**Background**

Small clinical and teaching laboratories spin blood, urine and cell samples in 15 mL conical tubes, a dozen at a time, for 10 to 30 minutes through the working day. They need a benchtop centrifuge for twelve such tubes that one person can place, load and clean. The maker builds small laboratory instruments and expects to sell 2,000 a year.

**Goals**

- Spin twelve 15 mL conical tubes, 16.9 mm across and 120 mm long, with caps up to 23.5 mm. Tubes go in and out from above.
- Give at least 2,000 g at the tube tips, with the sediment settling flat across the tube.
- Let the user set up to 60 minutes, and the speed to the nearest 100 rpm, and show both at the front.
- The lid opens with at most 15 N, latches with at most 40 N, and stays where it is left.
- The rotor comes off for cleaning with one hand tool.

**Constraints**

- With the lid closed: at most 500 mm wide, 500 mm deep and 250 mm high. Mass at most 15 kg.
- The lid stays locked while the rotor turns and when power fails, against a 100 N pull on its handle. Staff can still release it by hand after a power failure.
- A run started with one tube missing must stop by itself, without damage.
- A broken tube must not wet the motor or the electrics. Parts that hold the tubes are autoclaved at 121 °C; other surfaces in the chamber are wiped with 70% ethanol.
- 230 V mains through a detachable cord (IEC 60320 C14 inlet). Safety to IEC 61010-2-020 for laboratory centrifuges.
- Sheet-metal parts get no press tools of their own at this volume. Assembly is by hand, with ordinary tools.

# The design

**What flat sediment asks of the rotor**

Sediment lies flat only if each tube points straight outward at speed. A fixed-angle rotor would be narrower, but its sediment slants. Four swinging buckets of three tubes also fail: a tube 25 mm off the bucket's centre line, at a radius of 150 mm, leans about 9° from the radius. So each tube gets its own swinging holder.

Twelve holders pivot on a circle of 96 mm radius. The tube's tip hangs 86 mm below the pivot, so at speed it lies at 182 mm. At 3,500 rpm that gives 1.118e-5 × 18.2 × 3,500² = 2,490 g.

A loaded holder weighs about 52 g, with its centre about 114 mm out: 0.052 × 0.114 × 366² = 800 N. I size for 1,000 N.

**Star, rings and sleeves**

The rotor is a flat star of 5 mm 304 stainless, cut by laser, so it needs no press tool. Its twelve arms end in heads with ball-milled seats. The seats open upward and lean 25° inward, so the outward pull lands on their round, while a ring still lifts out by hand. Each arm carries half of two holders: 1,000 N on a neck about 7 × 5 mm is some 30 MPa, plus the arm's own pull. The slots between the arms take the tube caps as the holders swing up.

A holder is a ring with two 3.9 mm trunnions and a sleeve that drops into it. At 24,000 of each a year, moulding beats machining. The rings are metal injection moulded in 17-4PH and hardened. The sleeves are moulded in medical polypropylene, which stands 121 °C. About 600 N on the sleeve's thinnest straight wall, 108 mm², is under 6 MPa.

**A motor between the hanging tubes**

A belt drive would need a second set of bearings and space beside the bowl. A direct motor costs little height, because it stands inside the ring of hanging sleeves. I buy an 80 mm brushless motor of 250 W. The air drag is estimated at 0.35 N m against the motor's 0.6 N m, still to be tested.

The rotor sits on a 40° cone under an M10 cap nut. A slim taper centres as well but locks, and would need a puller. Here tan 20° is 0.36, above the 0.1 to 0.2 of greased metal, so the rotor should lift off once the nut is undone. Dry aluminium on steel can pass 0.4, so this is to be tested. A cross pin takes the torque. If the hub rests on a crest between its slots, it stands 9.6 mm high and the nut, with 9 mm of thread, cannot start.

**The missing tube**

A missing tube leaves 0.022 kg × 0.127 m out of balance. On rigid mounts that shakes the bench with 375 N at top speed. I hang the drive on three soft rubber mounts instead, with a first critical speed estimated near 750 rpm. A finger on the motor plate trips a switch at 1.4 mm of sway, and two rubber-sleeved posts stop the plate at 2.5 mm. The switch sits in slots so that each machine can be set.

Well above the critical speed the drive turns about its own centre of mass, which the same fault shifts by 0.022 × 127 / 3.5 = 0.8 mm. That alone is less than 1.4 mm, so the trip is meant to catch the fault on the way up.

**Keeping a spill in the bowl**

The bowl is spun from 1.5 mm steel and powder coated. Its wall curves about the pivots and clears the swung sleeves by 10 mm. Nothing pierces the wall, and its edge seals against the housing deck. A moulded cover with a raised collar shields the motor.

The rotor pumps air, which leaves by three rubber ducts in the bowl's floor, straight out under the base. Their flanges stand 3 mm high, so about 50 mL stays in the bowl before any runs out.

**A lid that locks without power**

A holding magnet would let go in a power cut. I use a spring-shot bolt that a solenoid draws only to open. It enters an eye in the lid's striker by 3.5 mm. One switch senses the striker and another the bolt. For a power failure, a cord behind a plug under the base draws the bolt by hand.

The 100 N pull, plus about 27 N from the squeezed seal, puts 130 N on the bolt. That gives about 117 MPa at the bolt's pin hole and 87 MPa beside the striker's eye.

A gas spring would hold the lid up, but needs anchors in the clear dome. Instead, disc springs clamp the hinge cheeks with 600 N a side: 4 faces × 600 × 0.25 × 5.6 mm = 3.4 N m, against 1.7 N m of lid weight.

**Steel carries, plastic covers**

The base is 2 mm galvanised steel with a bent upright at the back. Hinge and lock both screw through the housing into steel, so the 3 mm PC-ABS shell carries little. Apart from the spun bowl, the sheet parts are cut by laser and bent where they need it; clinch parts give the base and the lock bracket their threads. The housing, clear polycarbonate lid, rim, motor cover, handle and hinge block are injection moulded, with draft and cored walls. Cone, hub, bolt and hinge pins are turned.

Two two-digit displays and six keys sit on one board behind a film at the front. The 48 V supply, mains inlet, solenoid, switches, mounts, disc springs and fasteners are bought.

**Order of assembly**

1. Press the clinch parts into the base; add feet and mounts.
2. Fit the motor with its plate and cone, then supply, control board and wiring. Set the imbalance switch.
3. Fit bowl, ducts, gasket and motor cover.
4. Build panel, lock, rim and seals into the housing; lower it and screw it down.
5. Fit the hinge bracket and the rotor, hang the holders, then pin on the lid.

**Check against the brief**

- Twelve tubes, loaded from above: met; the bore is 17.4 mm for a 16.9 mm tube.
- 2,000 g, flat sediment: the sizes give 2,490 g with the tubes level; whether the motor holds 3,500 rpm against the air drag is to be tested, or it must be stronger.
- Time and speed: met by the panel, which has room for 99 minutes and for hundreds of rpm; the control software isn't in the model yet and is to be tested.
- Size: met, 412 × 440 × 227 mm closed, of 500 × 500 × 250, which leaves 60 mm in depth for the larger rotor that sealed caps need. Open, the lid stands about 585 mm high and reaches about 105 mm behind the machine.
- Mass: met, 11.1 kg of 15.
- Opening force: to be tested. I work out 8 N of friction and 4 N of weight, 12 N at the start, but a friction above 0.33 instead of 0.25 would pass 15 N, and the disc springs must then clamp less. By the same sum the lid holds at any angle.
- Latching force: to be tested. I work out 32 N, but most of it is the seal's narrow ridge, and a stiffer sponge would break the limit and call for a lower ridge.
- Lock against 100 N: to be tested. By calculation the striker (304 yields near 210 MPa), the guide (175 N on 4.9 × 1.5 mm, 24 MPa) and the handle (about 47 MPa, of some 100 for damp PA6-GF30) hold, and so does the bolt if its bronze is hard-drawn, near 300 MPa; the lid around its screws and the electronic interlock are still to be worked out.
- Release by hand: met, by the cord under the base. It also works while the rotor coasts, so a label must say to wait for standstill; the model has none yet.
- Missing tube: to be tested, above all whether the switch trips as the drive passes its critical speed; if not, it must be set closer.
- Spill: missed for the aerosol of blood; whether motor and electrics stay dry is to be tested with spray at speed. At standstill the bowl keeps about 50 mL. More runs out under the machine onto the bench, and the outgoing air is unfiltered, so this is no machine for hazardous aerosols. Blood from a broken tube can be just that, so before release each open sleeve needs a sealed cap over its tube that can be autoclaved too. At speed the arms leave a 23.5 mm tube cap only about 1 mm a side, so the rotor has to grow to take it. The cap and its seal, the sizes of rotor, bowl and housing, the holders' pull and the air drag are still to be worked out. The model has the open sleeves without sealed caps and the smaller rotor.
- Autoclave: the materials of sleeves and rings stand 121 °C; whether the sleeves keep their bore and strength over many cycles is to be tested. Ethanol on the polycarbonate lid and ABS cover, near their screws, is to be tested.
- Rotor removal: to be tested. One spanner undoes the nut, but a dry cone may hold the hub: it must be kept greased, or made blunter (at 50°, tan 25° is 0.47).
- Mains inlet: met, C14.
- IEC 61010-2-020: to be tested, above all whether bowl and lid hold a broken rotor.
- No press tools: met, by laser, bending and spinning. Hand assembly: missed for the clinch parts, which need a press; the sheet-metal supplier must fit them.

design.py (build123d, millimetres) builds the pieces and their assembly, and ends with product, the parts list, where each made piece names the folder of its shop programs. Its other words: bodies: what moves as one, the first standing still; joins: how the copies of a body hold; joints: a tree, each at 0 in the pose drawn; after: joints that move first; holds_by: the pair that keeps a setting, or hand, or load; stops: copies that meet at the end of a range; followers: pushed along until they touch; springs: their two ends; cables: drawn only; order: each copy with the way it comes from, and how far; show: about six seconds of the product at work; comes_out: pulls right out; bends: pressed aside as the other moves; in_place: wound, tied or threaded where it sits; yearly: how many are made in a year; spec: the ratings, loads, sizes and flows of such a product; harnesses: wires and cables with their ends, holds and runs, cut to length. Part 1 of 2:

FILE: design.py
"""Benchtop swing-out centrifuge for twelve 15 mL conical tubes, 3,500 rpm."""
from functools import cache
from math import cos, radians, sin, tan

from build123d import *


DRAFT = 0.6
SIDES = (-1, 1)
UP, DOWN, FRONT, BACK, LEFT, RIGHT = (0, 0, 1), (0, 0, -1), (0, -1, 0), (0, 1, 0), (-1, 0, 0), (1, 0, 0)
ON_FLOOR = (Align.CENTER, Align.CENTER, Align.MIN)
CLEAR = {2.5: 2.9, 3: 3.4, 4: 4.5, 5: 5.5}
SUNK = 2.24  # the head of an ISO 10642 screw, in diameters
CLINCH = {3: (4.2, 6.3, 1.5), 4: (5.4, 7.9, 2), 5: (6.4, 8.7, 2)}  # self-clinching nuts: hole, body, height


def polar(r, angle):
    return r * cos(radians(angle)), r * sin(radians(angle))


def pair(x, y):
    return [(-x, y), (x, y)]


def corners(x, y, at=(0, 0)):
    return [(at[0] + i * x, at[1] + j * y) for i in SIDES for j in SIDES]


# Housing: sizes in plan hold at the skirt
DRUM_R, WALL, EDGE_R = 206, 3, 3
SKIRT_Z, DECK_Z, MOUTH_R = 15, 165, 168
POD_Y, POD_Z, POD_HALF, POD_ROOT, POD_R = -222.5, 161, 58.5, (83, -178), 30
SHOULDER, SHOULDER_TURN = (40, -221), 40  # where the bevels on the pod's upper corners begin, and their way in plan
REAR_Y, REAR_HALF = 215.5, 88
NOTCH_W, NOTCH_Z = 64, 58  # for the mains inlet
TAB_ANGLES, TAB_Z = (20, 160), 32

# Keypad: places about the middle of the film
PANEL_Z, RECESS = 75, 0.7
PANEL_Y, PANEL_WALL = POD_Y + (PANEL_Z - SKIRT_Z) * tan(radians(DRAFT)) + RECESS, WALL - RECESS
FILM, FILM_T, EMBOSS = (73, 58.5), 0.254, 0.4  # film of 10 mil
KEYS = [(-23.5, -3, 10), (-11, -3, 10), (11, -3, 10), (23.5, -3, 10), (-17, -17.5, 12), (17, -17.5, 12)]
DIGITS, DISPLAY, WINDOW_R = pair(17, 14), (15, 14, 7.2), 1.1
LAMPS, LAMP_D = [(5.5, 19), (5.5, 9)], 3
FILTER, FILTER_T = (55, 20), 0.5
PANEL_BOARD, PANEL_GAP, PANEL_HOLES = (76, 62), 6, corners(32.5, 25)
PCB_T, PCB_R, KEY_H, KEY_TRAVEL = 1.6, 2, 8.5, 0.25

# Rim, seal and lid
RIM_IN, RIM_OUT, RIM_TOP_R, RIM_Z, RIM_LIP_Z, RIM_SKIRT_Z, SHELL = 165, 201, 196, 175, 176.5, 160, 2.5
RIM_SCREWS = [polar(181, a) for a in range(0, 360, 60)]
SEAL_R, SEAL_W, SEAL_H = 193.8, 6, 4.5  # soft sponge, ASTM D1056 2A1, squeezed by a third
LID_R, LID_Z, LID_T, INLET_R, WELL_Z = 200, 178, 4.5, 25, 209
LID_TOP = LID_Z + LID_T
LID_LINE = [(0, WELL_Z + LID_T / 2), (43, WELL_Z + LID_T / 2), (56, 224.5), (83, 224.5), (108, 221), (154, LID_Z + LID_T / 2), (LID_R, LID_Z + LID_T / 2)]
CAP_R, CAP_Z, CAP_T, CAP_CROWN, BARB = 40.5, 216.5, 2, 2.5, 0.6
HOOK_W, HOOK_T, HOOK_Z = 12, 1.2, WELL_Z - 0.25
INLET_W, INLET_ARC = 6, 48  # four slots under the cap let air in, and no finger

# Hinge
HINGE_Y, HINGE_Z, LID_OPEN = 202, 177, 104
BLOCK_HALF, BLOCK_Y, BLOCK_Z, CHEEK_T, BLOCK_EDGE = 94, (167, 208.8), 189, 4.2, 2
BLOCK_SCREWS, BLOCK_SEAT = pair(16, 178) + pair(48, 178), LID_Z + 0.5
HINGE_SCREWS, HINGE_T, EAR_R = pair(68, 199), 3, 7
EAR_X = BLOCK_HALF - CHEEK_T
PIVOT_HEAD, JOURNAL, PIVOT_HEX, PIVOT_L, CHEEK_HOLE, EAR_HEX = (14, 2.5), (7.9, 3.4), (6.4, 6.4), 20, 8, 6.5  # across and long
DISCS, DISC, DISC_SET = 5, (6.2, 12.5, 0.7), 0.78  # DIN 2093 A 12.5 in series, each pressed from its free height of 1

# Handle and lock
HANDLE_HALF, HANDLE_Y, HANDLE_Z, HANDLE_LOW, LIP_W, LIP_Z = 40, (-215.5, -168), 188.5, 171, 56, 167.5
HANDLE_SCREWS, HANDLE_SEAT, CUP_Z = pair(20.5, -180), 187.3, 169.5
LOCK_Y, STRIKER_W, STRIKER_T, PLATE_T = -208, 26, 2, 1
SLOT, SLOT_Y, LOCK_SCREWS = (27, 6.4), -209.3, pair(22, -210.5)
HOOK_X, HOOK_DEPTH, STRIKER_TIP, STRIKER_LEAN = -3, 4, 130.5, 4
BOLT_Z, GUIDE_D, BOLT_X, BOLT_L, STROKE = 143, 5, -6.5, 27, 4.5
BOLT_D, TAIL, LINK_X = GUIDE_D - 0.1, (5.5, 2), 18  # its flat tail floats on a pin in the plunger's fork
WEB_Y, BRACKET_HALF, BRACKET_Y, ARCH, BRACKET_FEET = -200, 46, -215.5, (52, 111), pair(36, -209.5)
GUTTER, GUTTER_Z, GUTTER_RISE = (46, 19), 105.5, 15
FRAME_T, FRAME_X, FRAME_Y, FRAME_Z = 1.5, (-1.5, 14), -214, (131, 154)
FRAME_STUDS = [(sum(FRAME_X) / 2, z) for z in (FRAME_Z[0] + 4, FRAME_Z[1] - 4)]
PIN_X, CORD_Z, CORD_AT, BUSH_D = 1, BOLT_Z - 6, (19, -207), 2.5
SOLENOID, SOLENOID_X, PLUNGER = (28, 16, 21), 20.5, (8, 19)
PLUNGER_X = SOLENOID_X - STROKE - 0.5
SOLENOID_SCREWS = [(SOLENOID_X + 6, BOLT_Z + 4), (SOLENOID_X + 21, BOLT_Z - 4)]

# V3 microswitches with hinge levers, for the lid and for imbalance. Only a lever's tip is pressed, beyond the case; it switches at 5.5 degrees
SWITCH, SWITCH_HOLES, SWITCH_SPACER = (27.8, 15.9, 10.3), [(-11.1, -5.15), (11.1, 5.15)], 3
LEVER_AT, LEVER_L, LEVER_FREE, LEVER_REST, LEVER_SHUT = (-12, 7.6), 32, 11, 8, 3
LID_SWITCH = (-27.5, STRIKER_TIP - LEVER_AT[1] - LEVER_L * sin(radians(LEVER_SHUT)) - 1)
LID_SWITCH_SCREWS = [(LID_SWITCH[0] + x, LID_SWITCH[1] + z) for x, z in SWITCH_HOLES]

# Base and what stands on it
BASE_Z, SHEET_T, BASE_R, UPRIGHT_Y, UPRIGHT_HALF = 16, 2, 202.3, 210.5, 80
FLOOR_Z = BASE_Z + SHEET_T
FEET, FOOT_R, FOOT_FLARE, FOOT_WEB = corners(115, 115), 10.5, 12.5, 5
MAINS, MAINS_Z = (47.5, 27.5), 40
SUPPLY, SUPPLY_X = (60, 210, 20), -141
SUPPLY_SCREWS = [(SUPPLY_X - 24, -100), (SUPPLY_X + 24, 100)]
CONTROL, CONTROL_AT, CONTROL_Z = (130, 72), (0, -155), BASE_Z + 8
CONTROL_HOLES = corners(60.5, 31.5)
TRIP_SLOT = (8, 3.2)  # the imbalance switch is slid in two slots until it trips at 1.4 of sway, and clamped there
RESISTOR_AT, RESISTOR_HOLES = (150, -45), [(-10.7, -19.8), (10.7, 19.8)]
EARTH_STUDS, LUG_T = [(-62, 150), (-88, 146), (0, 100)], 0.8
TIES = {"mains": (-70, 122, 0), "supply": (-100, -138, 0), "motor": (-14, -82, 90), "Hall": (17, -82, 90), "trip": (70, -72, 90), "brake": (98, -102, 90)}

# Drive and bowl
MOUNTS, MOUNT_D, MOUNT_H, MOUNT_CAP = [polar(51, a) for a in (90, 210, 330)], 20, 15, 1.5
SWAY, STOPS, STOP_POST, STOP_D = 2.5, [polar(50, a) for a in (30, 150)], (8, 20), 12  # out of balance, the drive shears its mounts as far as two buffers
PLATE_Z, MOTOR_PLATE_T, FINGER_X, FINGER_W = FLOOR_Z + MOUNT_H, 3, 64, 12
MOTOR_Z, MOTOR_D, MOTOR_H, SHAFT_D, SHAFT_L, FLAT = PLATE_Z + MOTOR_PLATE_T, 80, 65, 10, 25, 4.5
MOTOR_SCREWS = [polar(25, a) for a in range(45, 360, 90)]
SPACERS, SPACER_H = [polar(73, a) for a in range(45, 360, 90)], 20
BOWL_Z, BOWL_T, BOWL_R, BOWL_TOP, BOWL_HOLE = FLOOR_Z + SPACER_H, 1.5, 194.5, 157.8, 62
BOWL_SEAL, BOWL_STUD = (185.7, 12, 6), polar(71, 68)
DUCTS, DUCT_D, DUCT_WALL = [polar(94, a) for a in (130, 150, 170)], 20, 2
GASKET_T, LIMITER_D, COVER_R, COVER_TOP, COVER_HOLE, COVER_COLLAR = 3, 8, 81, 108, 25, 5
COVER_Z = BOWL_Z + BOWL_T + GASKET_T * 2 / 3
CONE_Z, CONE_D, CONE_BODY, CONE_L, CONE_ANGLE, STUD_D, CONE_TOP = 103, 24, 17, 16, 40, 10, 49
CONE_BORE, SET_SCREW_Z, DRIVE_PIN_Z, DRIVE_PIN = 24, 5, 13, (3, 35)

# Rotor
PLACES, PIVOT_R, ROTOR_TURN, SWING = 12, 96, 25, 90
STAR_Z, STAR_T, SLOT_R, ARM_W, HEAD = 136, 5, 55, (7, 9), (91, 106)
GAP, TRUNNION_D, TRUNNION_END, SEAT_DEPTH = 13.5, 3.9, 18.2, 4
SEAT_D, SEAT_END, SEAT_SLANT = 4, TRUNNION_END + 0.3, 25  # the seats open up and inward, so that the pull at speed falls on their round
PIVOT_Z = STAR_Z + STAR_T - SEAT_DEPTH + TRUNNION_D / 2
HUB_D, HUB_H, SPIGOT_D, SPIGOT_H, HUB_BORE = 38, 28.5, 18, 3.5, (CONE_D + 1, STUD_D + 1.5)
HUB_Z, DRIVE_SLOTS, DRIVE_SLOT, RAMP_H = STAR_Z - HUB_H, 3, (3.2, 11), 7.5
HUB_SCREWS, HUB_TAP = [polar(13.5, a) for a in range(45, 360, 90)], (8.5, 10.5)
WASHER_D, WASHER_T = 35, 2
RING_D, RING_BORE, RING_Z, FLANGE_D, FLANGE_T = 26, 22.6, (-4, 11), 31, 1.5
SLEEVE_D, SLEEVE_DRAFT, COLLAR_D, COLLAR_H = 22.2, 0.5, 26, 5
SINK_D = 24.6  # the collar lies in a countersink, so that its pull doesn't bend the sleeve's wall
TUBE_BORE, TUBE_CONE, TUBE_TIP = 17.4, 22, -86  # 15 mL conical tube, 16.9 x 120
SLEEVE_WALL = (SLEEVE_D - TUBE_BORE) / 2


def turned(*points, round_at=(), radius=1):
    """A solid of revolution about z, from its (r, z) outline."""
    with BuildPart() as p:
        with BuildSketch(Plane.XZ) as s:
            Polygon(*points)
            if round_at:
                fillet([s.vertices().sort_by_distance(points[k])[0] for k in round_at], radius)
        revolve()
    return p.part


def strip(points, t, *radii):
    """The section of a wall of thickness t along a centre line whose corners have these radii."""
    points = [Vector(p) for p in points]
    ways = [(b - a).normalized() for a, b in zip(points, points[1:])]
    across = [Vector(-w.Y, w.X) * (t / 2) for w in ways]
    with BuildSketch() as s:
        with BuildLine():
            for side in SIDES:
                here = points[0] + across[0] * side
                for k, r in enumerate(radii):
                    reach = r * tan(radians(ways[k].get_angle(ways[k + 1])) / 2)
                    start = points[k + 1] - ways[k] * reach + across[k] * side
                    Line(here, start)
                    here = points[k + 1] + ways[k + 1] * reach + across[k + 1] * side
                    TangentArc(start, here, tangent=ways[k])
                Line(here, points[-1] + across[-1] * side)
            for k in (0, -1):
                Line(points[k] - across[k], points[k] + across[k])
        make_face()
    return s.sketch


def bent(points, t):
    """The section of a sheet that is bent at an inner radius of t."""
    return strip(points, t, *[1.5 * t] * (len(points) - 2))


def drafted(plan, z0, z1, top_r=0):
    """The plan, lying at z0, drawn to z1 with draft, its far edge rounded."""
    with BuildPart() as p:
        with BuildSketch(Plane.XY.offset(z0)):
            add(plan)
        extrude(amount=abs(z1 - z0), dir=UP if z1 > z0 else DOWN, taper=DRAFT)
        if top_r:
            fillet(p.edges().group_by(Axis.Z)[-1 if z1 > z0 else 0], top_r)
    return p.part


def post(d, z0, z1):
    """A boss or core pin, d across at z0, with draft toward z1."""
    return turned((0, z0), (d / 2, z0), (d / 2 - abs(z1 - z0) * tan(radians(DRAFT)), z1), (0, z1))


def rounded(points, radius):
    with BuildSketch() as s:
        Polygon(*points)
        fillet(s.vertices(), radius)
    return s.sketch


def box(x, y, z, mode=Mode.ADD):
    """A block between limits."""
    with Locations((min(x), min(y), min(z))):
        Box(abs(x[1] - x[0]), abs(y[1] - y[0]), abs(z[1] - z[0]), align=Align.MIN, mode=mode)


def holes(places, d, plane=Plane.XY, depth=400):
    """Holes from a plane, along its normal."""
    with Locations(plane), Locations(*places):
        Cylinder(d / 2, depth, align=ON_FLOOR, mode=Mode.SUBTRACT)


def countersinks(places, d, plane, depth):
    """For screws of size d, against the plane's normal."""
    with Locations(plane), Locations(*places):
        CounterSinkHole(CLEAR[d] / 2, SUNK * d / 2, depth, 90)


def level(z):
    return Plane.XY.offset(z)


def facing(y):
    """An upright plane whose normal points to the front; places on it are (x, z)."""
    return Plane.XZ.offset(-y)


def drum_r(z):
    return DRUM_R - (z - SKIRT_Z) * tan(radians(DRAFT))


def housing_plans(inset):
    """Drum, front pod and rear pod."""
    with BuildSketch() as pod:
        Polygon((-POD_ROOT[0], POD_ROOT[1]), (-POD_HALF, POD_Y), (POD_HALF, POD_Y), POD_ROOT, (40, -150), (-40, -150))
        offset(amount=-inset, kind=Kind.INTERSECTION)
        fillet(pod.vertices().group_by(Axis.Y)[0], POD_R - inset)
        fillet(pod.vertices().filter_by(lambda v: v.Y > POD_ROOT[1] - 5), 10)
    with BuildSketch() as drum:
        Circle(DRUM_R - inset)
    with BuildSketch() as rear:
        with Locations((0, REAR_Y - 25)):
            RectangleRounded(2 * (REAR_HALF - inset), 50 - 2 * inset, 8 - inset)
    return drum.sketch, pod.sketch, rear.sketch


def shouldered(pod, inset):
    """The pod with its upper corners bevelled and blended."""
    for s in SIDES:
        x, y = polar(1, SHOULDER_TURN - 90)
        plane = Plane((s * SHOULDER[0], SHOULDER[1], POD_Z), z_dir=(s * x, y, 1)).offset(-inset)
        pod = pod.solid().split(plane, Keep.BOTTOM)
        if not inset:
            pod = pod.fillet(EDGE_R, pod.faces().filter_by(plane)[0].edges())
    return pod


@cache
def housing_body(inset):
    tops, radii = (DECK_Z, POD_Z, DECK_Z), (EDGE_R, EDGE_R + 1, EDGE_R)
    drum, pod, rear = [drafted(plan, SKIRT_Z, top - inset, max(r - inset, 1)) for plan, top, r in zip(housing_plans(inset), tops, radii)]
    with BuildPart() as p:
        for body in (drum, shouldered(pod, inset), rear):
            add(body if inset else body.fillet(WALL - 1, body.edges().group_by(Axis.Z)[0]))
    return p.part


def inlet_notch():
    with BuildPart() as p:
        with BuildSketch(facing(REAR_Y + 5)):
            Polygon((-NOTCH_W / 2 - 2, 0), (NOTCH_W / 2 + 2, 0), (NOTCH_W / 2, NOTCH_Z), (-NOTCH_W / 2, NOTCH_Z))
        extrude(amount=12)
    return p.part


PANEL = Location(facing(PANEL_Y)) * Pos(0, PANEL_Z) * Rot(-DRAFT, 0, 0)


@cache
def make_housing(drilled=True):
    with BuildPart() as p:
        add(housing_body(0))
        add(housing_body(WALL), mode=Mode.SUBTRACT)
        add(inlet_notch(), mode=Mode.SUBTRACT)
        deck = level(POD_Z - WALL - 1)
        holes([(0, 0)], 2 * MOUTH_R, deck)
        holes(RIM_SCREWS + LOCK_SCREWS, CLEAR[3], deck)
        holes(HINGE_SCREWS, CLEAR[5], deck)
        with BuildSketch(deck), Locations((0, SLOT_Y)):
            RectangleRounded(SLOT[0] + 1, SLOT[1] + 1, 1)
        extrude(amount=WALL + 2, mode=Mode.SUBTRACT)
        with BuildSketch(Plane(PANEL)):
            RectangleRounded(FILM[0] + 1, FILM[1] + 1, 1.5)
        extrude(amount=2 * RECESS, taper=-65, mode=Mode.SUBTRACT)
        with BuildSketch(Plane(PANEL)), Locations((0, DIGITS[0][1])):
            RectangleRounded(FILTER[0] + 0.6, FILTER[1] + 0.6, 1.5)
        extrude(amount=-FILTER_T, mode=Mode.SUBTRACT)
        with BuildSketch(Plane(PANEL)):
            add(windows(0.6))
            with Locations(*[k[:2] for k in KEYS]):
                Circle(5.25)
        extrude(amount=-WALL, mode=Mode.SUBTRACT)
        countersinks(PANEL_HOLES, 2.5, Plane(PANEL), WALL)  # under the film
        for angle in TAB_ANGLES if drilled else ():
            holes([(0, TAB_Z)], CLEAR[4], Plane.YZ.rotated((0, 0, angle)))
    return p.part


def windows(margin=0):
    with BuildSketch() as s:
        with Locations(*DIGITS):
            RectangleRounded(DISPLAY[0] + 2 * margin, DISPLAY[1] + 2 * margin, WINDOW_R)
        with Locations(*LAMPS):
            Circle(LAMP_D / 2 + 1.25 * margin)
    return s.sketch


def make_keypad_film():
    with BuildPart() as p:
        with BuildSketch():
            RectangleRounded(*FILM, 1)
            add(windows(), mode=Mode.SUBTRACT)
        extrude(amount=FILM_T)
        for x, y, d in KEYS:
            with Locations((x, y, FILM_T)):
                Cone(d / 2 + EMBOSS, d / 2, EMBOSS, align=ON_FLOOR)
            with Locations((x, y)):
                Cone(d / 2 + EMBOSS, d / 2, EMBOSS, align=ON_FLOOR, mode=Mode.SUBTRACT)
    return p.part


def make_display_filter():
    with BuildPart() as p:
        with BuildSketch():
            RectangleRounded(*FILTER, 1.5)
        extrude(amount=FILTER_T)
    return p.part


def make_rim():
    slope = (RIM_OUT - RIM_TOP_R) / (RIM_LIP_Z - DECK_Z - 1.5)
    under = RIM_Z - SHELL
    with BuildPart() as p:
        add(turned((RIM_IN, RIM_SKIRT_Z), (RIM_IN + SHELL - 0.3, RIM_SKIRT_Z), (RIM_IN + SHELL + 0.2, under), (RIM_OUT - SHELL - slope * (under - DECK_Z - 1.5), under),
                   (RIM_OUT - SHELL, DECK_Z), (RIM_OUT, DECK_Z), (RIM_OUT - 0.03, DECK_Z + 1.5), (RIM_TOP_R, RIM_LIP_Z), (SEAL_R + 0.3, RIM_LIP_Z), (SEAL_R + 0.1, RIM_Z), (RIM_IN + 0.3, RIM_Z),
                   round_at=(2, 3, 10), radius=1.2))
        with Locations(*RIM_SCREWS):
            add(post(6.4, under, DECK_Z))
            add(post(2.3, DECK_Z, under + 0.6), mode=Mode.SUBTRACT)
        with Locations(*HANDLE_SCREWS):  # cups for the handle's nuts
            add(post(11 + 2 * SHELL, under, CUP_Z - SHELL))
            add(post(11, RIM_Z, CUP_Z), mode=Mode.SUBTRACT)
    return p.part


def make_rim_sealant():
    """A bead between the rim's inner skirt and the deck, so that no spray gets under the rim."""
    r = RIM_IN + SHELL
    return turned((r - 0.2, DECK_Z - WALL), (MOUTH_R, DECK_Z - WALL), (MOUTH_R, DECK_Z), (r - 0.1, DECK_Z))


def make_lid():
    with BuildPart() as p:
        with BuildSketch(Plane.XZ):
            add(strip(LID_LINE, LID_T, 8, 14, 120, 24, 7))
        revolve()
        chamfer(p.edges().filter_by(GeomType.CIRCLE).filter_by(lambda e: e.radius > LID_R - 1), 0.8)
        with BuildSketch(level(WELL_Z)):
            for angle in range(0, 360, 90):
                SlotArc(Edge.make_circle(INLET_R - INLET_W / 2, Plane.XY, angle - INLET_ARC / 2, angle + INLET_ARC / 2), INLET_W)
        extrude(amount=LID_T, mode=Mode.SUBTRACT)
        holes(BLOCK_SCREWS + HANDLE_SCREWS, CLEAR[4] + 0.3)
        holes(BLOCK_SCREWS, 8.5, depth=BLOCK_SEAT)
    return p.part


def make_centre_cap():
    """A crowned disc that stands on two ribs over the air inlet, held by two hooks."""
    crown = lambda r: CAP_Z + CAP_CROWN * (1 - (r / CAP_R) ** 2)
    seat, neck = WELL_Z + LID_T, INLET_R - 0.1
    with BuildPart() as p:
        with BuildSketch(Plane.XZ):
            with BuildLine():
                TangentArc((0, crown(0)), (CAP_R, CAP_Z), tangent=(1, 0))
                TangentArc((0, crown(0) + CAP_T), (CAP_R - 0.1, CAP_Z + CAP_T), tangent=(1, 0))
                Line((CAP_R, CAP_Z), (CAP_R - 0.1, CAP_Z + CAP_T))
                Line((0, crown(0)), (0, crown(0) + CAP_T))
            make_face()
        revolve()
        fillet(p.edges().filter_by(GeomType.CIRCLE).filter_by(lambda e: CAP_R - 1 < e.radius < CAP_R - 0.05), 1)
        holes([(0, 0)], 7, level(crown(0) + CAP_T - 0.4))
        hook = turned((neck - HOOK_T, crown(neck) + 1), (neck - HOOK_T + 0.2, WELL_Z - 3), (neck - 0.3, WELL_Z - 3), (INLET_R + BARB, HOOK_Z - 0.5), (INLET_R + BARB, HOOK_Z),
                      (neck, HOOK_Z), (neck, CAP_Z), (neck + 1, CAP_Z), (neck + 1.1, crown(neck) + 1))
        rib = turned((neck - 4, crown(neck) + 1), (neck - 3.8, WELL_Z), (neck - 0.2, WELL_Z), (neck, seat), (neck + 7, seat), (neck + 7.1, crown(neck + 7) + 1))
        for section, plan in ((hook, (2 * CAP_R, HOOK_W)), (rib, (1.6, 2 * CAP_R))):
            add(section & drafted(Face.make_rect(*plan), crown(0), WELL_Z - 4))
    return p.part


def oblong(half, y, radius):
    with BuildSketch() as s:
        with Locations((0, (y[0] + y[1]) / 2)):
            RectangleRounded(2 * half, y[1] - y[0], radius)
    return s.sketch


def make_hinge_block(drilled=True):
    room_z = BLOCK_Z - WALL
    with BuildPart() as cheeks:
        add(drafted(oblong(BLOCK_HALF, BLOCK_Y, 3), LID_TOP, HINGE_Z - 9))
        with BuildSketch(Plane.YZ):
            add(rounded([(HINGE_Y - 22, LID_TOP + 6), (HINGE_Y - 8, HINGE_Z - 8), (HINGE_Y + 6.5, HINGE_Z - 8), (HINGE_Y + 8.5, LID_TOP + 16)], 5))
        extrude(amount=BLOCK_HALF + 1, both=True, mode=Mode.INTERSECT)
    with BuildPart() as p:
        add(drafted(oblong(BLOCK_HALF, BLOCK_Y, 3), LID_TOP, BLOCK_Z, BLOCK_EDGE))
        add(cheeks.part)
        inner = BLOCK_HALF - CHEEK_T
        with BuildSketch(Plane.XZ):
            Polygon((-inner, LID_TOP), (-inner - 0.15, HINGE_Z - 9), (inner + 0.15, HINGE_Z - 9), (inner, LID_TOP))
        extrude(amount=-REAR_Y, mode=Mode.SUBTRACT)
        add(drafted(oblong(inner, (BLOCK_Y[0] + SHELL, BLOCK_Y[1] - SHELL), 1.5), LID_TOP, room_z, 0.8), mode=Mode.SUBTRACT)
        with Locations(*pair(inner - 6, BLOCK_Y[1] - SHELL)):  # room for the ears
            add(drafted(Face.make_rect(12, 8), LID_TOP, room_z), mode=Mode.SUBTRACT)
        with Locations(*BLOCK_SCREWS):
            add(post(10, room_z, LID_TOP))
        holes(BLOCK_SCREWS, 5, level(LID_TOP), 4.5)
        for x in (-64, -32, 0, 32, 64):  # ribs
            box((x - 0.9, x + 0.9), (BLOCK_Y[0] + 1, BLOCK_Y[1] - 1), (LID_TOP + 0.6, room_z))
        if drilled:
            holes([(HINGE_Y, HINGE_Z)], CHEEK_HOLE, Plane.YZ.offset(-200))
    return p.part


def make_hinge_bracket(broached=True):
    mid, x = DECK_Z + HINGE_T / 2, EAR_X - HINGE_T / 2
    with BuildPart() as p:
        with BuildSketch(facing(HINGE_Y)):
            add(bent([(-x, HINGE_Z), (-x, mid), (x, mid), (x, HINGE_Z)], HINGE_T))
        extrude(amount=EAR_R, both=True)
        with BuildSketch(*[Plane.YZ.offset(s * x) for s in SIDES]), Locations((HINGE_Y, HINGE_Z)):
            Circle(EAR_R, arc_size=180, align=(Align.CENTER, Align.MIN))
        extrude(amount=HINGE_T / 2, both=True)
        with BuildSketch(level(DECK_Z)):
            add(oblong(UPRIGHT_HALF, (190, 214), 2))
        extrude(amount=HINGE_T)
        holes([(0, 0)], 2 * (RIM_OUT + 1))
        holes(HINGE_SCREWS, CLEAR[5])
        if broached:
            with BuildSketch(Plane.YZ), Locations((HINGE_Y, HINGE_Z)):
                RegularPolygon(EAR_HEX / 2, 6, major_radius=False)
            extrude(amount=BLOCK_HALF, both=True, mode=Mode.SUBTRACT)
    return p.part


def make_pivot_pin():
    """Its hexagon stands in the ear, so the cheek rubs between ear and head, and the nut stays still."""
    (head, high), (journal, bears), (across, keyed) = PIVOT_HEAD, JOURNAL, PIVOT_HEX
    with BuildPart() as p:
        add(turned((0, -PIVOT_L), (2.4, -PIVOT_L), (3, 0.6 - PIVOT_L), (3, -bears), (journal / 2, -bears), (journal / 2, 0), (head / 2, 0), (head / 2, high - 0.8), (head / 2 - 0.8, high), (0, high)))
        with BuildSketch(level(-keyed)):
            RegularPolygon(across / 2, 6, major_radius=False)
        extrude(amount=keyed - bears)
    return p.part


def lid_room():
    """What the handle leaves free for the lid's brim and the rim."""
    return post(2 * LID_R + 2.5, LIP_Z - 1, LID_TOP)


def make_handle():
    plan = oblong(HANDLE_HALF, HANDLE_Y, 12)
    room_z, front = HANDLE_Z - SHELL, HANDLE_Y[0]
    with BuildPart() as p:
        add(drafted(plan, LID_TOP, HANDLE_Z, 5))
        add(drafted(plan, LID_TOP, HANDLE_LOW, 1.2))
        add(drafted(oblong(LIP_W / 2, (front + 1.4, front + 5), 0.6), HANDLE_LOW, LIP_Z))
        add(drafted(oblong(HANDLE_HALF - WALL, (front + WALL, HANDLE_Y[1] - WALL), 9), LIP_Z, room_z, 2), mode=Mode.SUBTRACT)
        add(lid_room(), mode=Mode.SUBTRACT)
        with Locations(*HANDLE_SCREWS):
            add(post(11.5, room_z, LID_TOP + STRIKER_T))
        holes(HANDLE_SCREWS, CLEAR[4])
        holes(HANDLE_SCREWS, 8.4, level(HANDLE_SEAT))
    return p.part


def make_striker():
    """A tongue whose eye is open to the bolt's side, with a ramp below it. It leans along its swing about the hinge, and its corners lead it into the slot."""
    mid, half, eye = LID_TOP + STRIKER_T / 2, STRIKER_W / 2, BOLT_Z - BOLT_D / 2
    lean = lambda z: (LOCK_Y - (z - eye) * tan(radians(STRIKER_LEAN)), z)
    tip, shoulder = [(z - eye) / cos(radians(STRIKER_LEAN)) for z in (STRIKER_TIP, POD_Z)]
    with BuildPart() as p:
        with BuildSketch(Plane.YZ):
            add(bent([(-185, mid), lean(mid), lean(POD_Z - 0.5)], STRIKER_T))
        extrude(amount=half, both=True)
        with BuildSketch(level(LID_TOP)):
            add(oblong(27, (-190, -173.5), 4))
        extrude(amount=STRIKER_T)
        with BuildSketch(Plane(Location(facing(LOCK_Y)) * Pos(0, eye) * Rot(STRIKER_LEAN, 0, 0))) as tongue:  # below the lock plate
            Polygon((-half, shoulder), (-half, tip + 4), (2 - half, tip), (BOLT_X - 1, tip), (HOOK_X, -2), (HOOK_X, 0), (HOOK_X - HOOK_DEPTH, 0), (HOOK_X - HOOK_DEPTH, 7), (HOOK_X, 7),
                    (HOOK_X, shoulder - 5), (half - 3, shoulder - 5), (half, shoulder - 1), (half, shoulder))
            fillet(tongue.vertices().filter_by(lambda v: v.Y < shoulder - 0.5), 0.6)
        extrude(amount=STRIKER_T / 2, both=True)
        holes(HANDLE_SCREWS, CLEAR[4])
    return p.part


def make_lock_plate():
    with BuildPart() as p:
        with BuildSketch() as s:
            Polygon((-38, -204.8), (-30, -217), (30, -217), (38, -204.8))
            fillet(s.vertices().group_by(Axis.Y)[0], 8)
            fillet(s.vertices().group_by(Axis.Y)[-1], 0.8)
            with Locations((0, SLOT_Y)):
                RectangleRounded(*SLOT, 0.5, mode=Mode.SUBTRACT)
        extrude(amount=PLATE_T)
        holes(LOCK_SCREWS, CLEAR[3])
    return p.part


LOCK_TIES = [(40, 92), (40, 62)]
CORD_GUIDE = Plane(Location((CORD_AT[0], WEB_Y + SHEET_T / 2, GUTTER_Z), (-GUTTER_RISE, 0, 0)) * Pos(0, -8.5, -SHEET_T / 2))


def make_lock_bracket():
    """The gutter that is bent out of its arch leads what drips through the striker's slot away behind the panel board."""
    y, top, foot = WEB_Y + SHEET_T / 2, POD_Z - WALL - SHEET_T / 2, FLOOR_Z + SHEET_T / 2
    web, (reach, rise) = facing(WEB_Y + SHEET_T), polar(GUTTER[1], GUTTER_RISE)
    with BuildPart() as p:
        with BuildSketch(Plane.YZ):
            add(bent([(BRACKET_Y, top), (y, top), (y, foot), (BRACKET_Y, foot)], SHEET_T))
        extrude(amount=BRACKET_HALF, both=True)
        chamfer(p.edges().filter_by(Axis.Z).group_by(Axis.Y)[0], 5)
        with BuildSketch(web):
            RectangleRounded(ARCH[0], 2 * ARCH[1], 1)
        extrude(amount=30, mode=Mode.SUBTRACT)
        with BuildSketch(Plane.YZ):
            add(bent([(y, ARCH[1]), (y, GUTTER_Z), (y - reach, GUTTER_Z + rise)], SHEET_T))
        extrude(amount=GUTTER[0] / 2, both=True)
        holes([(0, 0)], BUSH_D, CORD_GUIDE, SHEET_T)
        with BuildSketch(web), Locations(*LOCK_TIES):
            SlotOverall(6, 3, rotation=90)
        extrude(amount=SHEET_T, mode=Mode.SUBTRACT)
        with BuildSketch(level(top)), Locations((0, SLOT_Y)):
            RectangleRounded(SLOT[0] + 1, SLOT[1] + 1, 1)
        extrude(amount=SHEET_T / 2, both=True, mode=Mode.SUBTRACT)
        holes(LOCK_SCREWS, CLINCH[3][0], level(top - SHEET_T))
        holes(BRACKET_FEET, CLINCH[4][0], depth=foot + SHEET_T)
        holes(FRAME_STUDS, 3, web, SHEET_T)
        holes(LID_SWITCH_SCREWS + SOLENOID_SCREWS, 3.2, web, SHEET_T)
    return p.part


def make_lock_frame():
    """Its two reamed holes guide the bolt, and take the pull of the lid."""
    y, (x0, x1) = WEB_Y - FRAME_T / 2, (FRAME_X[0] + FRAME_T / 2, FRAME_X[1] - FRAME_T / 2)
    with BuildPart() as p:
        with BuildSketch(level(FRAME_Z[0])):
            add(strip([(x0, FRAME_Y), (x0, y), (x1, y), (x1, FRAME_Y)], FRAME_T, *[1.3 * FRAME_T] * 2))
        extrude(amount=FRAME_Z[1] - FRAME_Z[0])
        holes(FRAME_STUDS, 3.2, facing(WEB_Y), FRAME_T)
        holes([(LOCK_Y, BOLT_Z)], GUIDE_D, Plane.YZ.offset(-50))
        holes([(LOCK_Y, CORD_Z)], BUSH_D, Plane.YZ.offset(8))
    return p.part


def make_lock_bolt():
    r, (tail, thick) = BOLT_D / 2, TAIL
    with BuildPart() as p:
        add(turned((0, 0), (r, 0), (r, BOLT_L), (0, BOLT_L), round_at=(1,)))
        for s in SIDES:
            box((s * thick / 2, s * r), (-r, r), (BOLT_L - tail, BOLT_L), Mode.SUBTRACT)
        holes([(0, x - BOLT_X) for x in (PIN_X, LINK_X)], 2, Plane.YZ.offset(-BOLT_D))
    return p.part


TRIP_X = FINGER_X + LEVER_AT[1] + LEVER_L * sin(radians(LEVER_REST)) + 1
TRIP_SWITCH = Location(Plane((TRIP_X, LEVER_AT[0] + LEVER_L + 1, FLOOR_Z + SWITCH_SPACER + SWITCH[2]), FRONT, DOWN))
TRIP_SCREWS = [tuple((TRIP_SWITCH * Pos(*at)).position)[:2] for at in SWITCH_HOLES]
UNIT_SCREWS = SUPPLY_SCREWS + [(RESISTOR_AT[0] + x, RESISTOR_AT[1] + y) for x, y in RESISTOR_HOLES]
CONTROL_POSTS = [(CONTROL_AT[0] + x, CONTROL_AT[1] + y) for x, y in CONTROL_HOLES]


def make_base():
    mid, y, top = BASE_Z + SHEET_T / 2, UPRIGHT_Y - SHEET_T / 2, DECK_Z - WALL - SHEET_T / 2
    tab_r = BASE_R - SHEET_T / 2
    with BuildPart() as upright:
        with BuildSketch(Plane.YZ):
            add(bent([(180, mid), (y, mid), (y, top), (190, top)], SHEET_T))
        extrude(amount=UPRIGHT_HALF, both=True)
        with BuildSketch(facing(UPRIGHT_Y)), Locations((0, DECK_Z)):
            RectangleRounded(112, 24, 3)
        extrude(amount=30, mode=Mode.SUBTRACT)
    with BuildPart() as tab:
        with BuildSketch(Plane.XZ):
            add(bent([(tab_r - 12, mid), (tab_r, mid), (tab_r, TAB_Z + 8)], SHEET_T))
        extrude(amount=10, both=True)
        holes([(0, TAB_Z)], CLINCH[4][0], Plane.YZ)
    with BuildPart() as p:
        with BuildSketch(level(BASE_Z)):
            Circle(BASE_R)
            add(housing_plans(DRUM_R - BASE_R)[1])
            with Locations(*[Rot(0, 0, a) * Pos(BASE_R, 0) for a in TAB_ANGLES]):
                RectangleRounded(16, 26, 1, mode=Mode.SUBTRACT)
            for x, y, angle in TIES.values():  # a bridge between two slots
                with Locations(Pos(x, y) * Rot(0, 0, angle)), Locations((0, -4), (0, 4)):
                    SlotOverall(7, 3, mode=Mode.SUBTRACT)
            with Locations(*TRIP_SCREWS):
                SlotOverall(*TRIP_SLOT, mode=Mode.SUBTRACT)
            with Locations(CORD_AT):  # a keyhole: it drains the gutter, and lets the release plug through when the housing comes off
                Circle(4, mode=Mode.SUBTRACT)
                with Locations((-14, 0)):
                    Circle(5.75, mode=Mode.SUBTRACT)
                    Rectangle(14, 3, align=(Align.MIN, Align.CENTER), mode=Mode.SUBTRACT)
            with Locations(*[Rot(0, 0, a) * Pos(155, 0) for a in range(0, 36, 4)]):  # air inlets, away from the mains terminals
                SlotOverall(40, 4, mode=Mode.SUBTRACT)
            with Locations((0, CONTROL_AT[1] + 22)), GridLocations(8, 0, 10, 1):
                SlotOverall(40, 4, rotation=90, mode=Mode.SUBTRACT)
        extrude(amount=SHEET_T)
        add(upright.part)
        with Locations(*[Rot(0, 0, a) for a in TAB_ANGLES]):
            add(tab.part)
        with BuildSketch(facing(UPRIGHT_Y)), Locations((0, MAINS_Z)):
            RectangleRounded(*MAINS, 1)
        extrude(amount=SHEET_T, mode=Mode.SUBTRACT)
        for places, d in ((UNIT_SCREWS + CONTROL_POSTS, CLINCH[3][0]), (FEET, CLINCH[4][0]), (HINGE_SCREWS, CLINCH[5][0]), (EARTH_STUDS, 4),
                          (BRACKET_FEET, CLEAR[4]), (MOUNTS + SPACERS + STOPS, CLEAR[5]), (DUCTS, DUCT_D)):
            holes(places, d)
    return p.part


def make_foot():
    web = BASE_Z - FOOT_WEB
    return turned((7, 0), (FOOT_FLARE, 0), (FOOT_FLARE, 1), (FOOT_R, 3.5), (FOOT_R, BASE_Z), (2.2, BASE_Z), (2.2, web), (5.5, web), round_at=(3,), radius=3)


def make_motor_plate():
    mid, x = PLATE_Z + MOTOR_PLATE_T / 2, FINGER_X - MOTOR_PLATE_T / 2
    with BuildPart() as p:
        with BuildSketch(level(PLATE_Z)) as s:
            Circle(MOTOR_D / 2 + 1)
            with PolarLocations(40, 3, 90):
                SlotCenterToCenter(22, MOUNT_D + 2)
            with Locations(*STOPS):
                Circle(STOP_D / 2 + SWAY + 5)
            fillet(s.vertices().filter_by(lambda v: abs(Vector(v.X, v.Y).length - MOTOR_D / 2 - 1) < 0.1 and abs(v.Y) > 1), 4)
        extrude(amount=MOTOR_PLATE_T)
        with BuildSketch(Plane.XZ):  # the finger that trips the imbalance switch
            add(bent([(30, mid), (x, mid), (x, FLOOR_Z + 2)], MOTOR_PLATE_T))
        extrude(amount=FINGER_W / 2, both=True)
        holes(MOUNTS + MOTOR_SCREWS, CLEAR[5])
        holes(STOPS, STOP_D + 2 * SWAY)
    return p.part


def make_bowl():
    """Its wall follows the swing of the sleeves. It is unbroken there, and its edge is sealed to the deck."""
    floor, r = BOWL_Z + BOWL_T / 2, BOWL_R + BOWL_T / 2
    with BuildPart() as p:
        with BuildSketch(Plane.XZ):
            add(strip([(BOWL_HOLE, floor), (r, floor), (r, BOWL_TOP)], BOWL_T, r - PIVOT_R))
        revolve()
        holes(SPACERS, CLEAR[5])
        holes([BOWL_STUD], 4)
        holes(DUCTS, DUCT_D)
    return p.part


def make_air_duct():
    """It leads the air that the rotor pumps, and a spill that rises over its flange, from the bowl's floor straight out under the base."""
    r, bore, floor = DUCT_D / 2, DUCT_D / 2 - DUCT_WALL, BOWL_Z + BOWL_T
    return turned((bore, SKIRT_Z - 1), (r - 0.8, SKIRT_Z - 1), (r, BASE_Z), (r, BOWL_Z - 3), (r + 0.6, BOWL_Z - 0.6), (r, BOWL_Z), (r, floor), (r + 2, floor), (r + 1.9, floor + 3), (bore + 0.3, floor + 3))


def make_cover_gasket():
    with BuildPart() as p:
        Cylinder(COVER_R, GASKET_T, align=ON_FLOOR)
        holes([(0, 0)], 2 * BOWL_HOLE)
        holes(SPACERS, LIMITER_D + 0.4)
    return p.part


def make_motor_cover():
    """Its collar keeps a spill from the motor."""
    low, top, neck = COVER_Z + SHELL / 2, COVER_TOP - SHELL / 2, COVER_HOLE + SHELL / 2
    with BuildPart() as p:
        with BuildSketch(Plane.XZ):
            add(strip([(neck, COVER_TOP + COVER_COLLAR), (neck + 0.2, top), (52, top), (BOWL_HOLE + 2, low), (COVER_R, low)], SHELL, 2.5, 16, 3))
        revolve()
        holes(SPACERS, LIMITER_D + 0.2)
    return p.part


def taper_r(z):
    """The radius of the rotor's seat, z above its wide end."""
    return CONE_D / 2 - z * tan(radians(CONE_ANGLE / 2))


def make_drive_cone():
    r, end = STUD_D / 2, CONE_BODY + CONE_L
    with BuildPart() as p:
        add(turned((SHAFT_D / 2, 0), (CONE_D / 2 - 0.5, 0), (CONE_D / 2, 0.5), (CONE_D / 2, CONE_BODY), (taper_r(CONE_L), end), (r, end), (r, CONE_TOP - 1), (r - 1, CONE_TOP),
                   (0, CONE_TOP), (0, CONE_BORE), (SHAFT_D / 2, CONE_BORE)))
        holes([(0, SET_SCREW_Z)], 5, Plane.YZ)
        holes([(0, DRIVE_PIN_Z)], DRIVE_PIN[0], Plane.YZ.offset(-CONE_D))
    return p.part


def hub_seat(d):
    """The point of the hub's cone that is d across."""
    return d / 2, CONE_Z + CONE_BODY - HUB_Z + (CONE_D - d) / 2 / tan(radians(CONE_ANGLE / 2))


def make_rotor_hub():
    """Ramps turn the drive pin into the nearest slot. On a crest between them the rotor stands too high for the nut to start."""
    r, s, top, (wide, narrow) = HUB_D / 2, SPIGOT_D / 2 - 0.01, HUB_H + SPIGOT_H, HUB_BORE
    half, deep = DRIVE_SLOT[0] / 2, DRIVE_SLOT[1]
    with BuildPart() as p:
        add(turned((wide / 2, 0), (r - 0.5, 0), (r, 0.5), (r, HUB_H), (s, HUB_H), (s, top - 0.5), (s - 0.5, top), (narrow / 2, top), hub_seat(narrow), hub_seat(wide)))
        for k in range(DRIVE_SLOTS):
            with BuildSketch(Plane.YZ.rotated((0, 0, k * 180 / DRIVE_SLOTS))):
                Polygon((-half - RAMP_H, 0), (half + RAMP_H, 0), (half, RAMP_H), (half, deep), (-half, deep), (-half, RAMP_H))
            extrude(amount=HUB_D, both=True, mode=Mode.SUBTRACT)
        for d, depth in zip((3, 2.5), HUB_TAP):
            holes(HUB_SCREWS, d, level(HUB_H - depth))
    return p.part


def star_outline():
    """Twelve arms with heads; each gap takes a ring, and the cap of its tube when it swings."""
    half = radians(180 / PLACES)
    side = lambda u, w: (u, u * tan(half) - w / 2 / cos(half))
    with BuildSketch() as gap:
        edge = [side(SLOT_R, ARM_W[0]), side(HEAD[0] - 3.5, ARM_W[1]), (HEAD[0], GAP), (HEAD[1], GAP), (HEAD[1], HEAD[1] * tan(half)), (HEAD[1] + 20, HEAD[1] * tan(half))]
        Polygon(*[(u, -v) for u, v in edge], *edge[::-1])
    with BuildSketch() as s:
        RegularPolygon(HEAD[1], PLACES, major_radius=False, rotation=180 / PLACES)
        with PolarLocations(0, PLACES):
            add(gap.sketch, mode=Mode.SUBTRACT)
        for ring, radius in zip(s.vertices().group_by(lambda v: Vector(v).length, tol_digits=2), (9, 3, 1.5, 3, 20)):
            fillet(ring, radius)
    return s.sketch


def trunnion_seats(side):
    """What a ball mill sweeps across one gap; it leans inward along the arm on this side."""
    way = Plane(Rot(0, 0, side * 180 / PLACES) * Rot(0, -SEAT_SLANT, 0)).z_dir
    with BuildPart() as p:
        with BuildSketch(Plane((0, 0, 0), BACK, (way.X, 0, way.Z))):
            Rectangle(2 * SEAT_END, 0.02)
        extrude(amount=STAR_T, dir=way)
        offset(amount=SEAT_D / 2 - 0.01)
    return Pos(PIVOT_R, 0, STAR_T - SEAT_DEPTH + SEAT_D / 2) * p.part


def make_rotor_star(machined=True):
    with BuildPart() as p:
        extrude(star_outline(), STAR_T)
        holes([(0, 0)], SPIGOT_D)
        if machined:
            for k, side in enumerate(SIDES):
                with PolarLocations(0, PLACES // 2, k * 360 / PLACES):
                    add(trunnion_seats(side), mode=Mode.SUBTRACT)
            countersinks(HUB_SCREWS, 3, level(STAR_T), STAR_T)
    return p.part


def sink(d):
    """The point of a ring's countersink that is d across."""
    return d / 2, RING_Z[1] + (d - SINK_D) / 2


def make_pivot_ring():
    (low, top), r, bore = RING_Z, RING_D / 2, RING_BORE / 2
    with BuildPart() as p:
        Cylinder(TRUNNION_D / 2, 2 * TRUNNION_END, rotation=(90, 0, 0))
        holes([(0, 0)], RING_D - 1, level(low))
        add(turned((bore, low), (r, low), (r, top - FLANGE_T), (FLANGE_D / 2, top - FLANGE_T), (FLANGE_D / 2, top), sink(SINK_D), sink(RING_BORE + 0.2), round_at=(2, 4), radius=0.6))
        fillet(p.edges().filter_by(lambda e: abs(e.center().Z) < TRUNNION_D and r - 0.5 < abs(e.center().Y) < r + 0.5), GAP - r)
    return p.part


def make_sleeve():
    r, bore, seat, knee = SLEEVE_D / 2, TUBE_BORE / 2, RING_Z[1], TUBE_TIP + TUBE_CONE
    return turned((0, TUBE_TIP - SLEEVE_WALL), (4, TUBE_TIP - SLEEVE_WALL), (r - (seat - knee) * tan(radians(SLEEVE_DRAFT)), knee - 1.5), sink(SLEEVE_D), sink(COLLAR_D), (COLLAR_D / 2 - 0.2, seat + COLLAR_H),
                  (bore + 1.3, seat + COLLAR_H), (bore + 0.05, seat + COLLAR_H - 2), (bore - 0.05, knee), (2, TUBE_TIP), (0, TUBE_TIP), round_at=(1, 5, 6, 9), radius=1.2)


def board(size, places, d):
    with BuildPart() as p:
        with BuildSketch():
            RectangleRounded(*size, PCB_R)
        extrude(amount=PCB_T)
        holes(places, d)
    return p.part


def make_control_board():
    return board(CONTROL, CONTROL_HOLES, 3.2)


def make_panel_board():
    return board(PANEL_BOARD, PANEL_HOLES, 2.7)


# Bought parts
HEADS = {"ISO7045 M3": (5.6, 2.4), "ISO7045 M4": (8, 3.1), "TAPPING 2.9": (5.5, 2.4), "ISO7380 M3": (5.7, 1.65), "ISO7380 M4": (7.6, 2.2), "ISO7380 M5": (9.5, 2.75)}


@cache
def screw(name):
    kind, length = name.split("x")
    r = float(kind.split()[1].lstrip("M")) / 2
    if "10642" in kind:
        high, outline = 0, [(r, r - SUNK * r), (SUNK * r, 0)]
    else:
        (head, high), crown = HEADS[kind], 0.2 if "7380" in kind else 0.45
        outline = [(r, 0), (head / 2, 0), (head / 2, crown * high), (head * (0.22 + crown / 4), high)]
    with BuildPart() as p:
        add(turned((0, -float(length)), (r, -float(length)), *outline, (0, high)))
        with BuildSketch(level(high)):
            RegularPolygon(0.7 * r, 6)
        extrude(amount=-0.6 * r, mode=Mode.SUBTRACT)
    return p.part


def ring(bore, outside, z0, z1):
    return turned((bore / 2, z0), (outside / 2, z0), (outside / 2, z1), (bore / 2, z1))


def nut(d, across, high):
    with BuildPart() as p:
        with BuildSketch():
            RegularPolygon(across / 2, 6, major_radius=False)
        extrude(amount=high)
        holes([(0, 0)], d)
    return p.part


def make_cap_nut():
    with BuildPart() as p:
        add(nut(STUD_D, 16, 8))
        add(turned((0, 12), (STUD_D / 2, 12), (STUD_D / 2, 8), (7.6, 8), (7.6, 20), (0, 20), round_at=(4,), radius=7.4))
    return p.part


def clinch_nut(d):
    shank, body, high = CLINCH[d]
    return turned((d / 2, -0.9), (shank / 2, -0.9), (shank / 2, 0), (body / 2, 0), (body / 2, high), (d / 2, high))


def make_drive_pin():
    """Three grooves swell its middle, in the motor's shaft."""
    r, end = DRIVE_PIN[0] / 2, DRIVE_PIN[1] / 2
    return turned((0, -end), (r - 0.01, -end), (r - 0.01, -5), (r + 0.04, -4), (r + 0.04, 4), (r - 0.01, 5), (r - 0.01, end), (0, end))


def make_disc_spring():
    bore, outside, t = DISC
    return turned((bore / 2, DISC_SET - t), (outside / 2, 0), (outside / 2, t), (bore / 2, DISC_SET))


def make_rubber_mount(high=MOUNT_H - MOUNT_CAP):
    return turned((0, -10), (2.5, -10), (2.5, 0), (MOUNT_D / 2, 0), (MOUNT_D / 2, high), (0, high))


def make_mount_cap():
    return make_rubber_mount(MOUNT_CAP)

def make_motor():
    with BuildPart() as p:
        add(turned((0, 0), (MOTOR_D / 2, 0), (MOTOR_D / 2, MOTOR_H), (SHAFT_D / 2 + 0.02, MOTOR_H), (SHAFT_D / 2 + 0.02, 6), (0, 6), round_at=(2,), radius=4))
        holes(MOTOR_SCREWS, 5, depth=10)
    return p.part


def make_motor_shaft():
    foot = CONE_Z - MOTOR_Z
    with BuildPart() as p:
        add(ring(0, SHAFT_D - 0.01, 6, MOTOR_H + SHAFT_L))
        box((FLAT, SHAFT_D), (-5, 5), (foot + SET_SCREW_Z - 4, foot + SET_SCREW_Z + 4), Mode.SUBTRACT)
        holes([(0, foot + DRIVE_PIN_Z)], DRIVE_PIN[0], Plane.YZ.offset(-SHAFT_D))
    return p.part


def make_power_supply():
    w, l, h = SUPPLY
    with BuildPart() as p:
        Box(w, l, 2, align=ON_FLOOR)
        Box(w, l - 34, h, align=ON_FLOOR)
        Box(30, l - 6, 14, align=ON_FLOOR)
        holes([(x - SUPPLY_X, y) for x, y in SUPPLY_SCREWS], CLEAR[3])
    return p.part


def make_brake_resistor():
    with BuildPart() as p:
        Box(29, 50, 2, align=ON_FLOOR)
        Box(14, 50, 16, align=ON_FLOOR)
        with Locations((0, 0, 9)):
            Cylinder(1.2, 70, rotation=(90, 0, 0))
        holes(RESISTOR_HOLES, 3.2)
    return p.part


ROCKER_X, ROCKER_W, INLET_DEPTH = 15, 11, 40
THROW, STEM, POLES = 24, (4, 13), pair(ROCKER_W / 4, 0)  # the rocker's stem, thick and long, guides a sprung plunger for each pole
SNAP_SPRING, SNAP_SEAT, SNAP_PLUNGER = (0.3, 2.4, 6), 2, (2.5, 7)  # wire, across and fitted; its seat behind the axle; across and long
BLADE, BLADE_SLOPE, CREST_R, SNAP_LIFT = (9, 2.5, 0.5), 15, 1, 1.2
SNAP_END = SNAP_SEAT + SNAP_SPRING[2]
NOSE = SNAP_END + SNAP_PLUNGER[1] - SNAP_PLUNGER[0] / 2
CREST_Z = -(NOSE * cos(radians(THROW / 2 + BLADE_SLOPE)) + (SNAP_PLUNGER[0] + BLADE[2]) / 2) / cos(radians(BLADE_SLOPE))
STEM_LEAN = Rot(-THROW / 2, 0, 0)


def crest(half, z):
    """The roof that a contact blade is bent to."""
    return [(y, z - abs(y) * tan(radians(BLADE_SLOPE))) for y in (-half, 0, half)]


def make_mains_inlet():
    """IEC 60320 C14 with fuse, switch and filter; z points out of the panel."""
    w, h = MAINS
    half, well = ROCKER_W / 2 + 0.1, STEM[0] / 2 * cos(radians(THROW / 2)) + STEM[1] * sin(radians(THROW / 2))
    with BuildPart() as p:
        Box(w + 4, h + 4, 2.5, align=ON_FLOOR)
        with BuildSketch():
            RectangleRounded(w - 0.2, h - 0.2, 1)
        extrude(amount=-INLET_DEPTH)
        with Locations(*[(x, y, -SHEET_T - 1) for x, y in corners(12, h / 2)]):
            Box(6, 1.2, 2)
        with Locations((-12, 0, -INLET_DEPTH), (0, 0, -INLET_DEPTH), (12, 0, -INLET_DEPTH)):
            Box(4.8, 0.8, 16)
        with BuildSketch(level(2.5)):
            with Locations((-9, 3)):
                Polygon((-12.2, -8.2), (12.2, -8.2), (12.2, 3.5), (7.5, 8.2), (-7.5, 8.2), (-12.2, 3.5))
        extrude(amount=-17, mode=Mode.SUBTRACT)
        for x, y, length in ((-16, 1, 13), (-2, 1, 13), (-9, 5, 15)):
            box((x - 1, x + 1), (y - 2, y + 2), (-14.5, length - 14.5))
        box((-20, 2), (-12, -7), (2.5, 3.5))
        box((ROCKER_X - half, ROCKER_X + half), (-10, 10), (-5, 2.5), Mode.SUBTRACT)
        box((ROCKER_X - half, ROCKER_X + half), (-well, well), (-STEM[1] - 0.5, 0), Mode.SUBTRACT)  # its walls stop the stem
        with BuildSketch(*[Plane.YZ.offset(ROCKER_X + x) for x, _ in POLES]) as s:  # a seat for each blade
            Polygon(*crest(well, CREST_Z - BLADE[2] / 2 / cos(radians(BLADE_SLOPE))), (well, 0), (-well, 0))
            fillet(s.vertices().sort_by_distance((0, CREST_Z))[0], CREST_R - BLADE[2] / 2)
        extrude(amount=BLADE[1] / 2 + 0.05, both=True, mode=Mode.SUBTRACT)
        with Locations((ROCKER_X, 0)):
            Cylinder(1, 13, rotation=(0, 90, 0))
    return p.part


def make_mains_rocker():
    with BuildPart() as p:
        with BuildSketch(Plane.YZ):
            Polygon((-8, -1), (0, -3), (8, -1), (8, 3), (0, 3.5), (-7, 6.5))
            Rectangle(*STEM, rotation=-THROW / 2, align=(Align.CENTER, Align.MAX))
            Circle(1.03, mode=Mode.SUBTRACT)
        extrude(amount=ROCKER_W / 2, both=True)
        holes(POLES, SNAP_PLUNGER[0] + 0.1, Plane(STEM_LEAN).offset(-STEM[1]), STEM[1] - SNAP_SEAT)
    return p.part


def make_rocker_plunger():
    d, length = SNAP_PLUNGER
    with BuildPart() as p:
        Sphere(d / 2)
        Cylinder(d / 2, length - d / 2, align=ON_FLOOR)
    return p.part


def make_rocker_spring():
    wire, outside, fitted = SNAP_SPRING
    return ring(outside - 2 * wire, outside, 0, fitted)


def make_contact_blade():
    """The plunger climbs its crest, and snaps the rocker over."""
    with BuildPart() as p:  # its own small tilt onto the fixed contact is left out
        with BuildSketch(Plane.YZ):
            add(strip(crest(BLADE[0] / 2, 0), BLADE[2], CREST_R))
        extrude(amount=BLADE[1] / 2, both=True)
    return p.part


def make_solenoid():
    """The switch under it is made while the plunger is right out."""
    l, w, h = SOLENOID
    with BuildPart() as p:
        box((0, l), (-w / 2, w / 2), (-h / 2, h / 2))
        box((4, 17), (-3, 3), (-h / 2 - 6, -h / 2))
        holes([(0, 0)], PLUNGER[0] + 0.1, Plane.YZ, PLUNGER_X + PLUNGER[1] + STROKE - SOLENOID_X)
        holes([(x - SOLENOID_X, z - BOLT_Z) for x, z in SOLENOID_SCREWS], 3, facing(w / 2), 3.5)
    return p.part


def make_solenoid_plunger():
    (d, length), fork = PLUNGER, TAIL[1] / 2 + 0.3
    with BuildPart() as p:
        add(ring(0, d, 0, length))
        box((-fork, fork), (-d, d), (0, TAIL[0] + 0.5), Mode.SUBTRACT)
        holes([(0, LINK_X - PLUNGER_X)], 1.5, Plane.YZ.offset(-d))
    return p.part


def make_microswitch():
    l, w, h = SWITCH
    with BuildPart() as p:
        Box(l, w, h, align=ON_FLOOR)
        with Locations((l / 2, -3, h / 2), (l / 2, 3, h / 2)):
            Box(12, 0.6, 4.8)
        holes(SWITCH_HOLES, 3.1)
        holes([LEVER_AT], 2.1, level(h / 2 - 2.2), 4.4)
    return p.part


def make_switch_lever():
    with BuildPart() as p:
        Cylinder(1, 4.3)
        box((0, LEVER_L), (0.5, 1), (-2.15, 2.15))
    return p.part


def make_key_switch():
    with BuildPart() as p:
        Box(6, 6, 3.6, align=ON_FLOOR)
        holes([(0, 0)], 3.6, level(1 - KEY_TRAVEL))
    return p.part
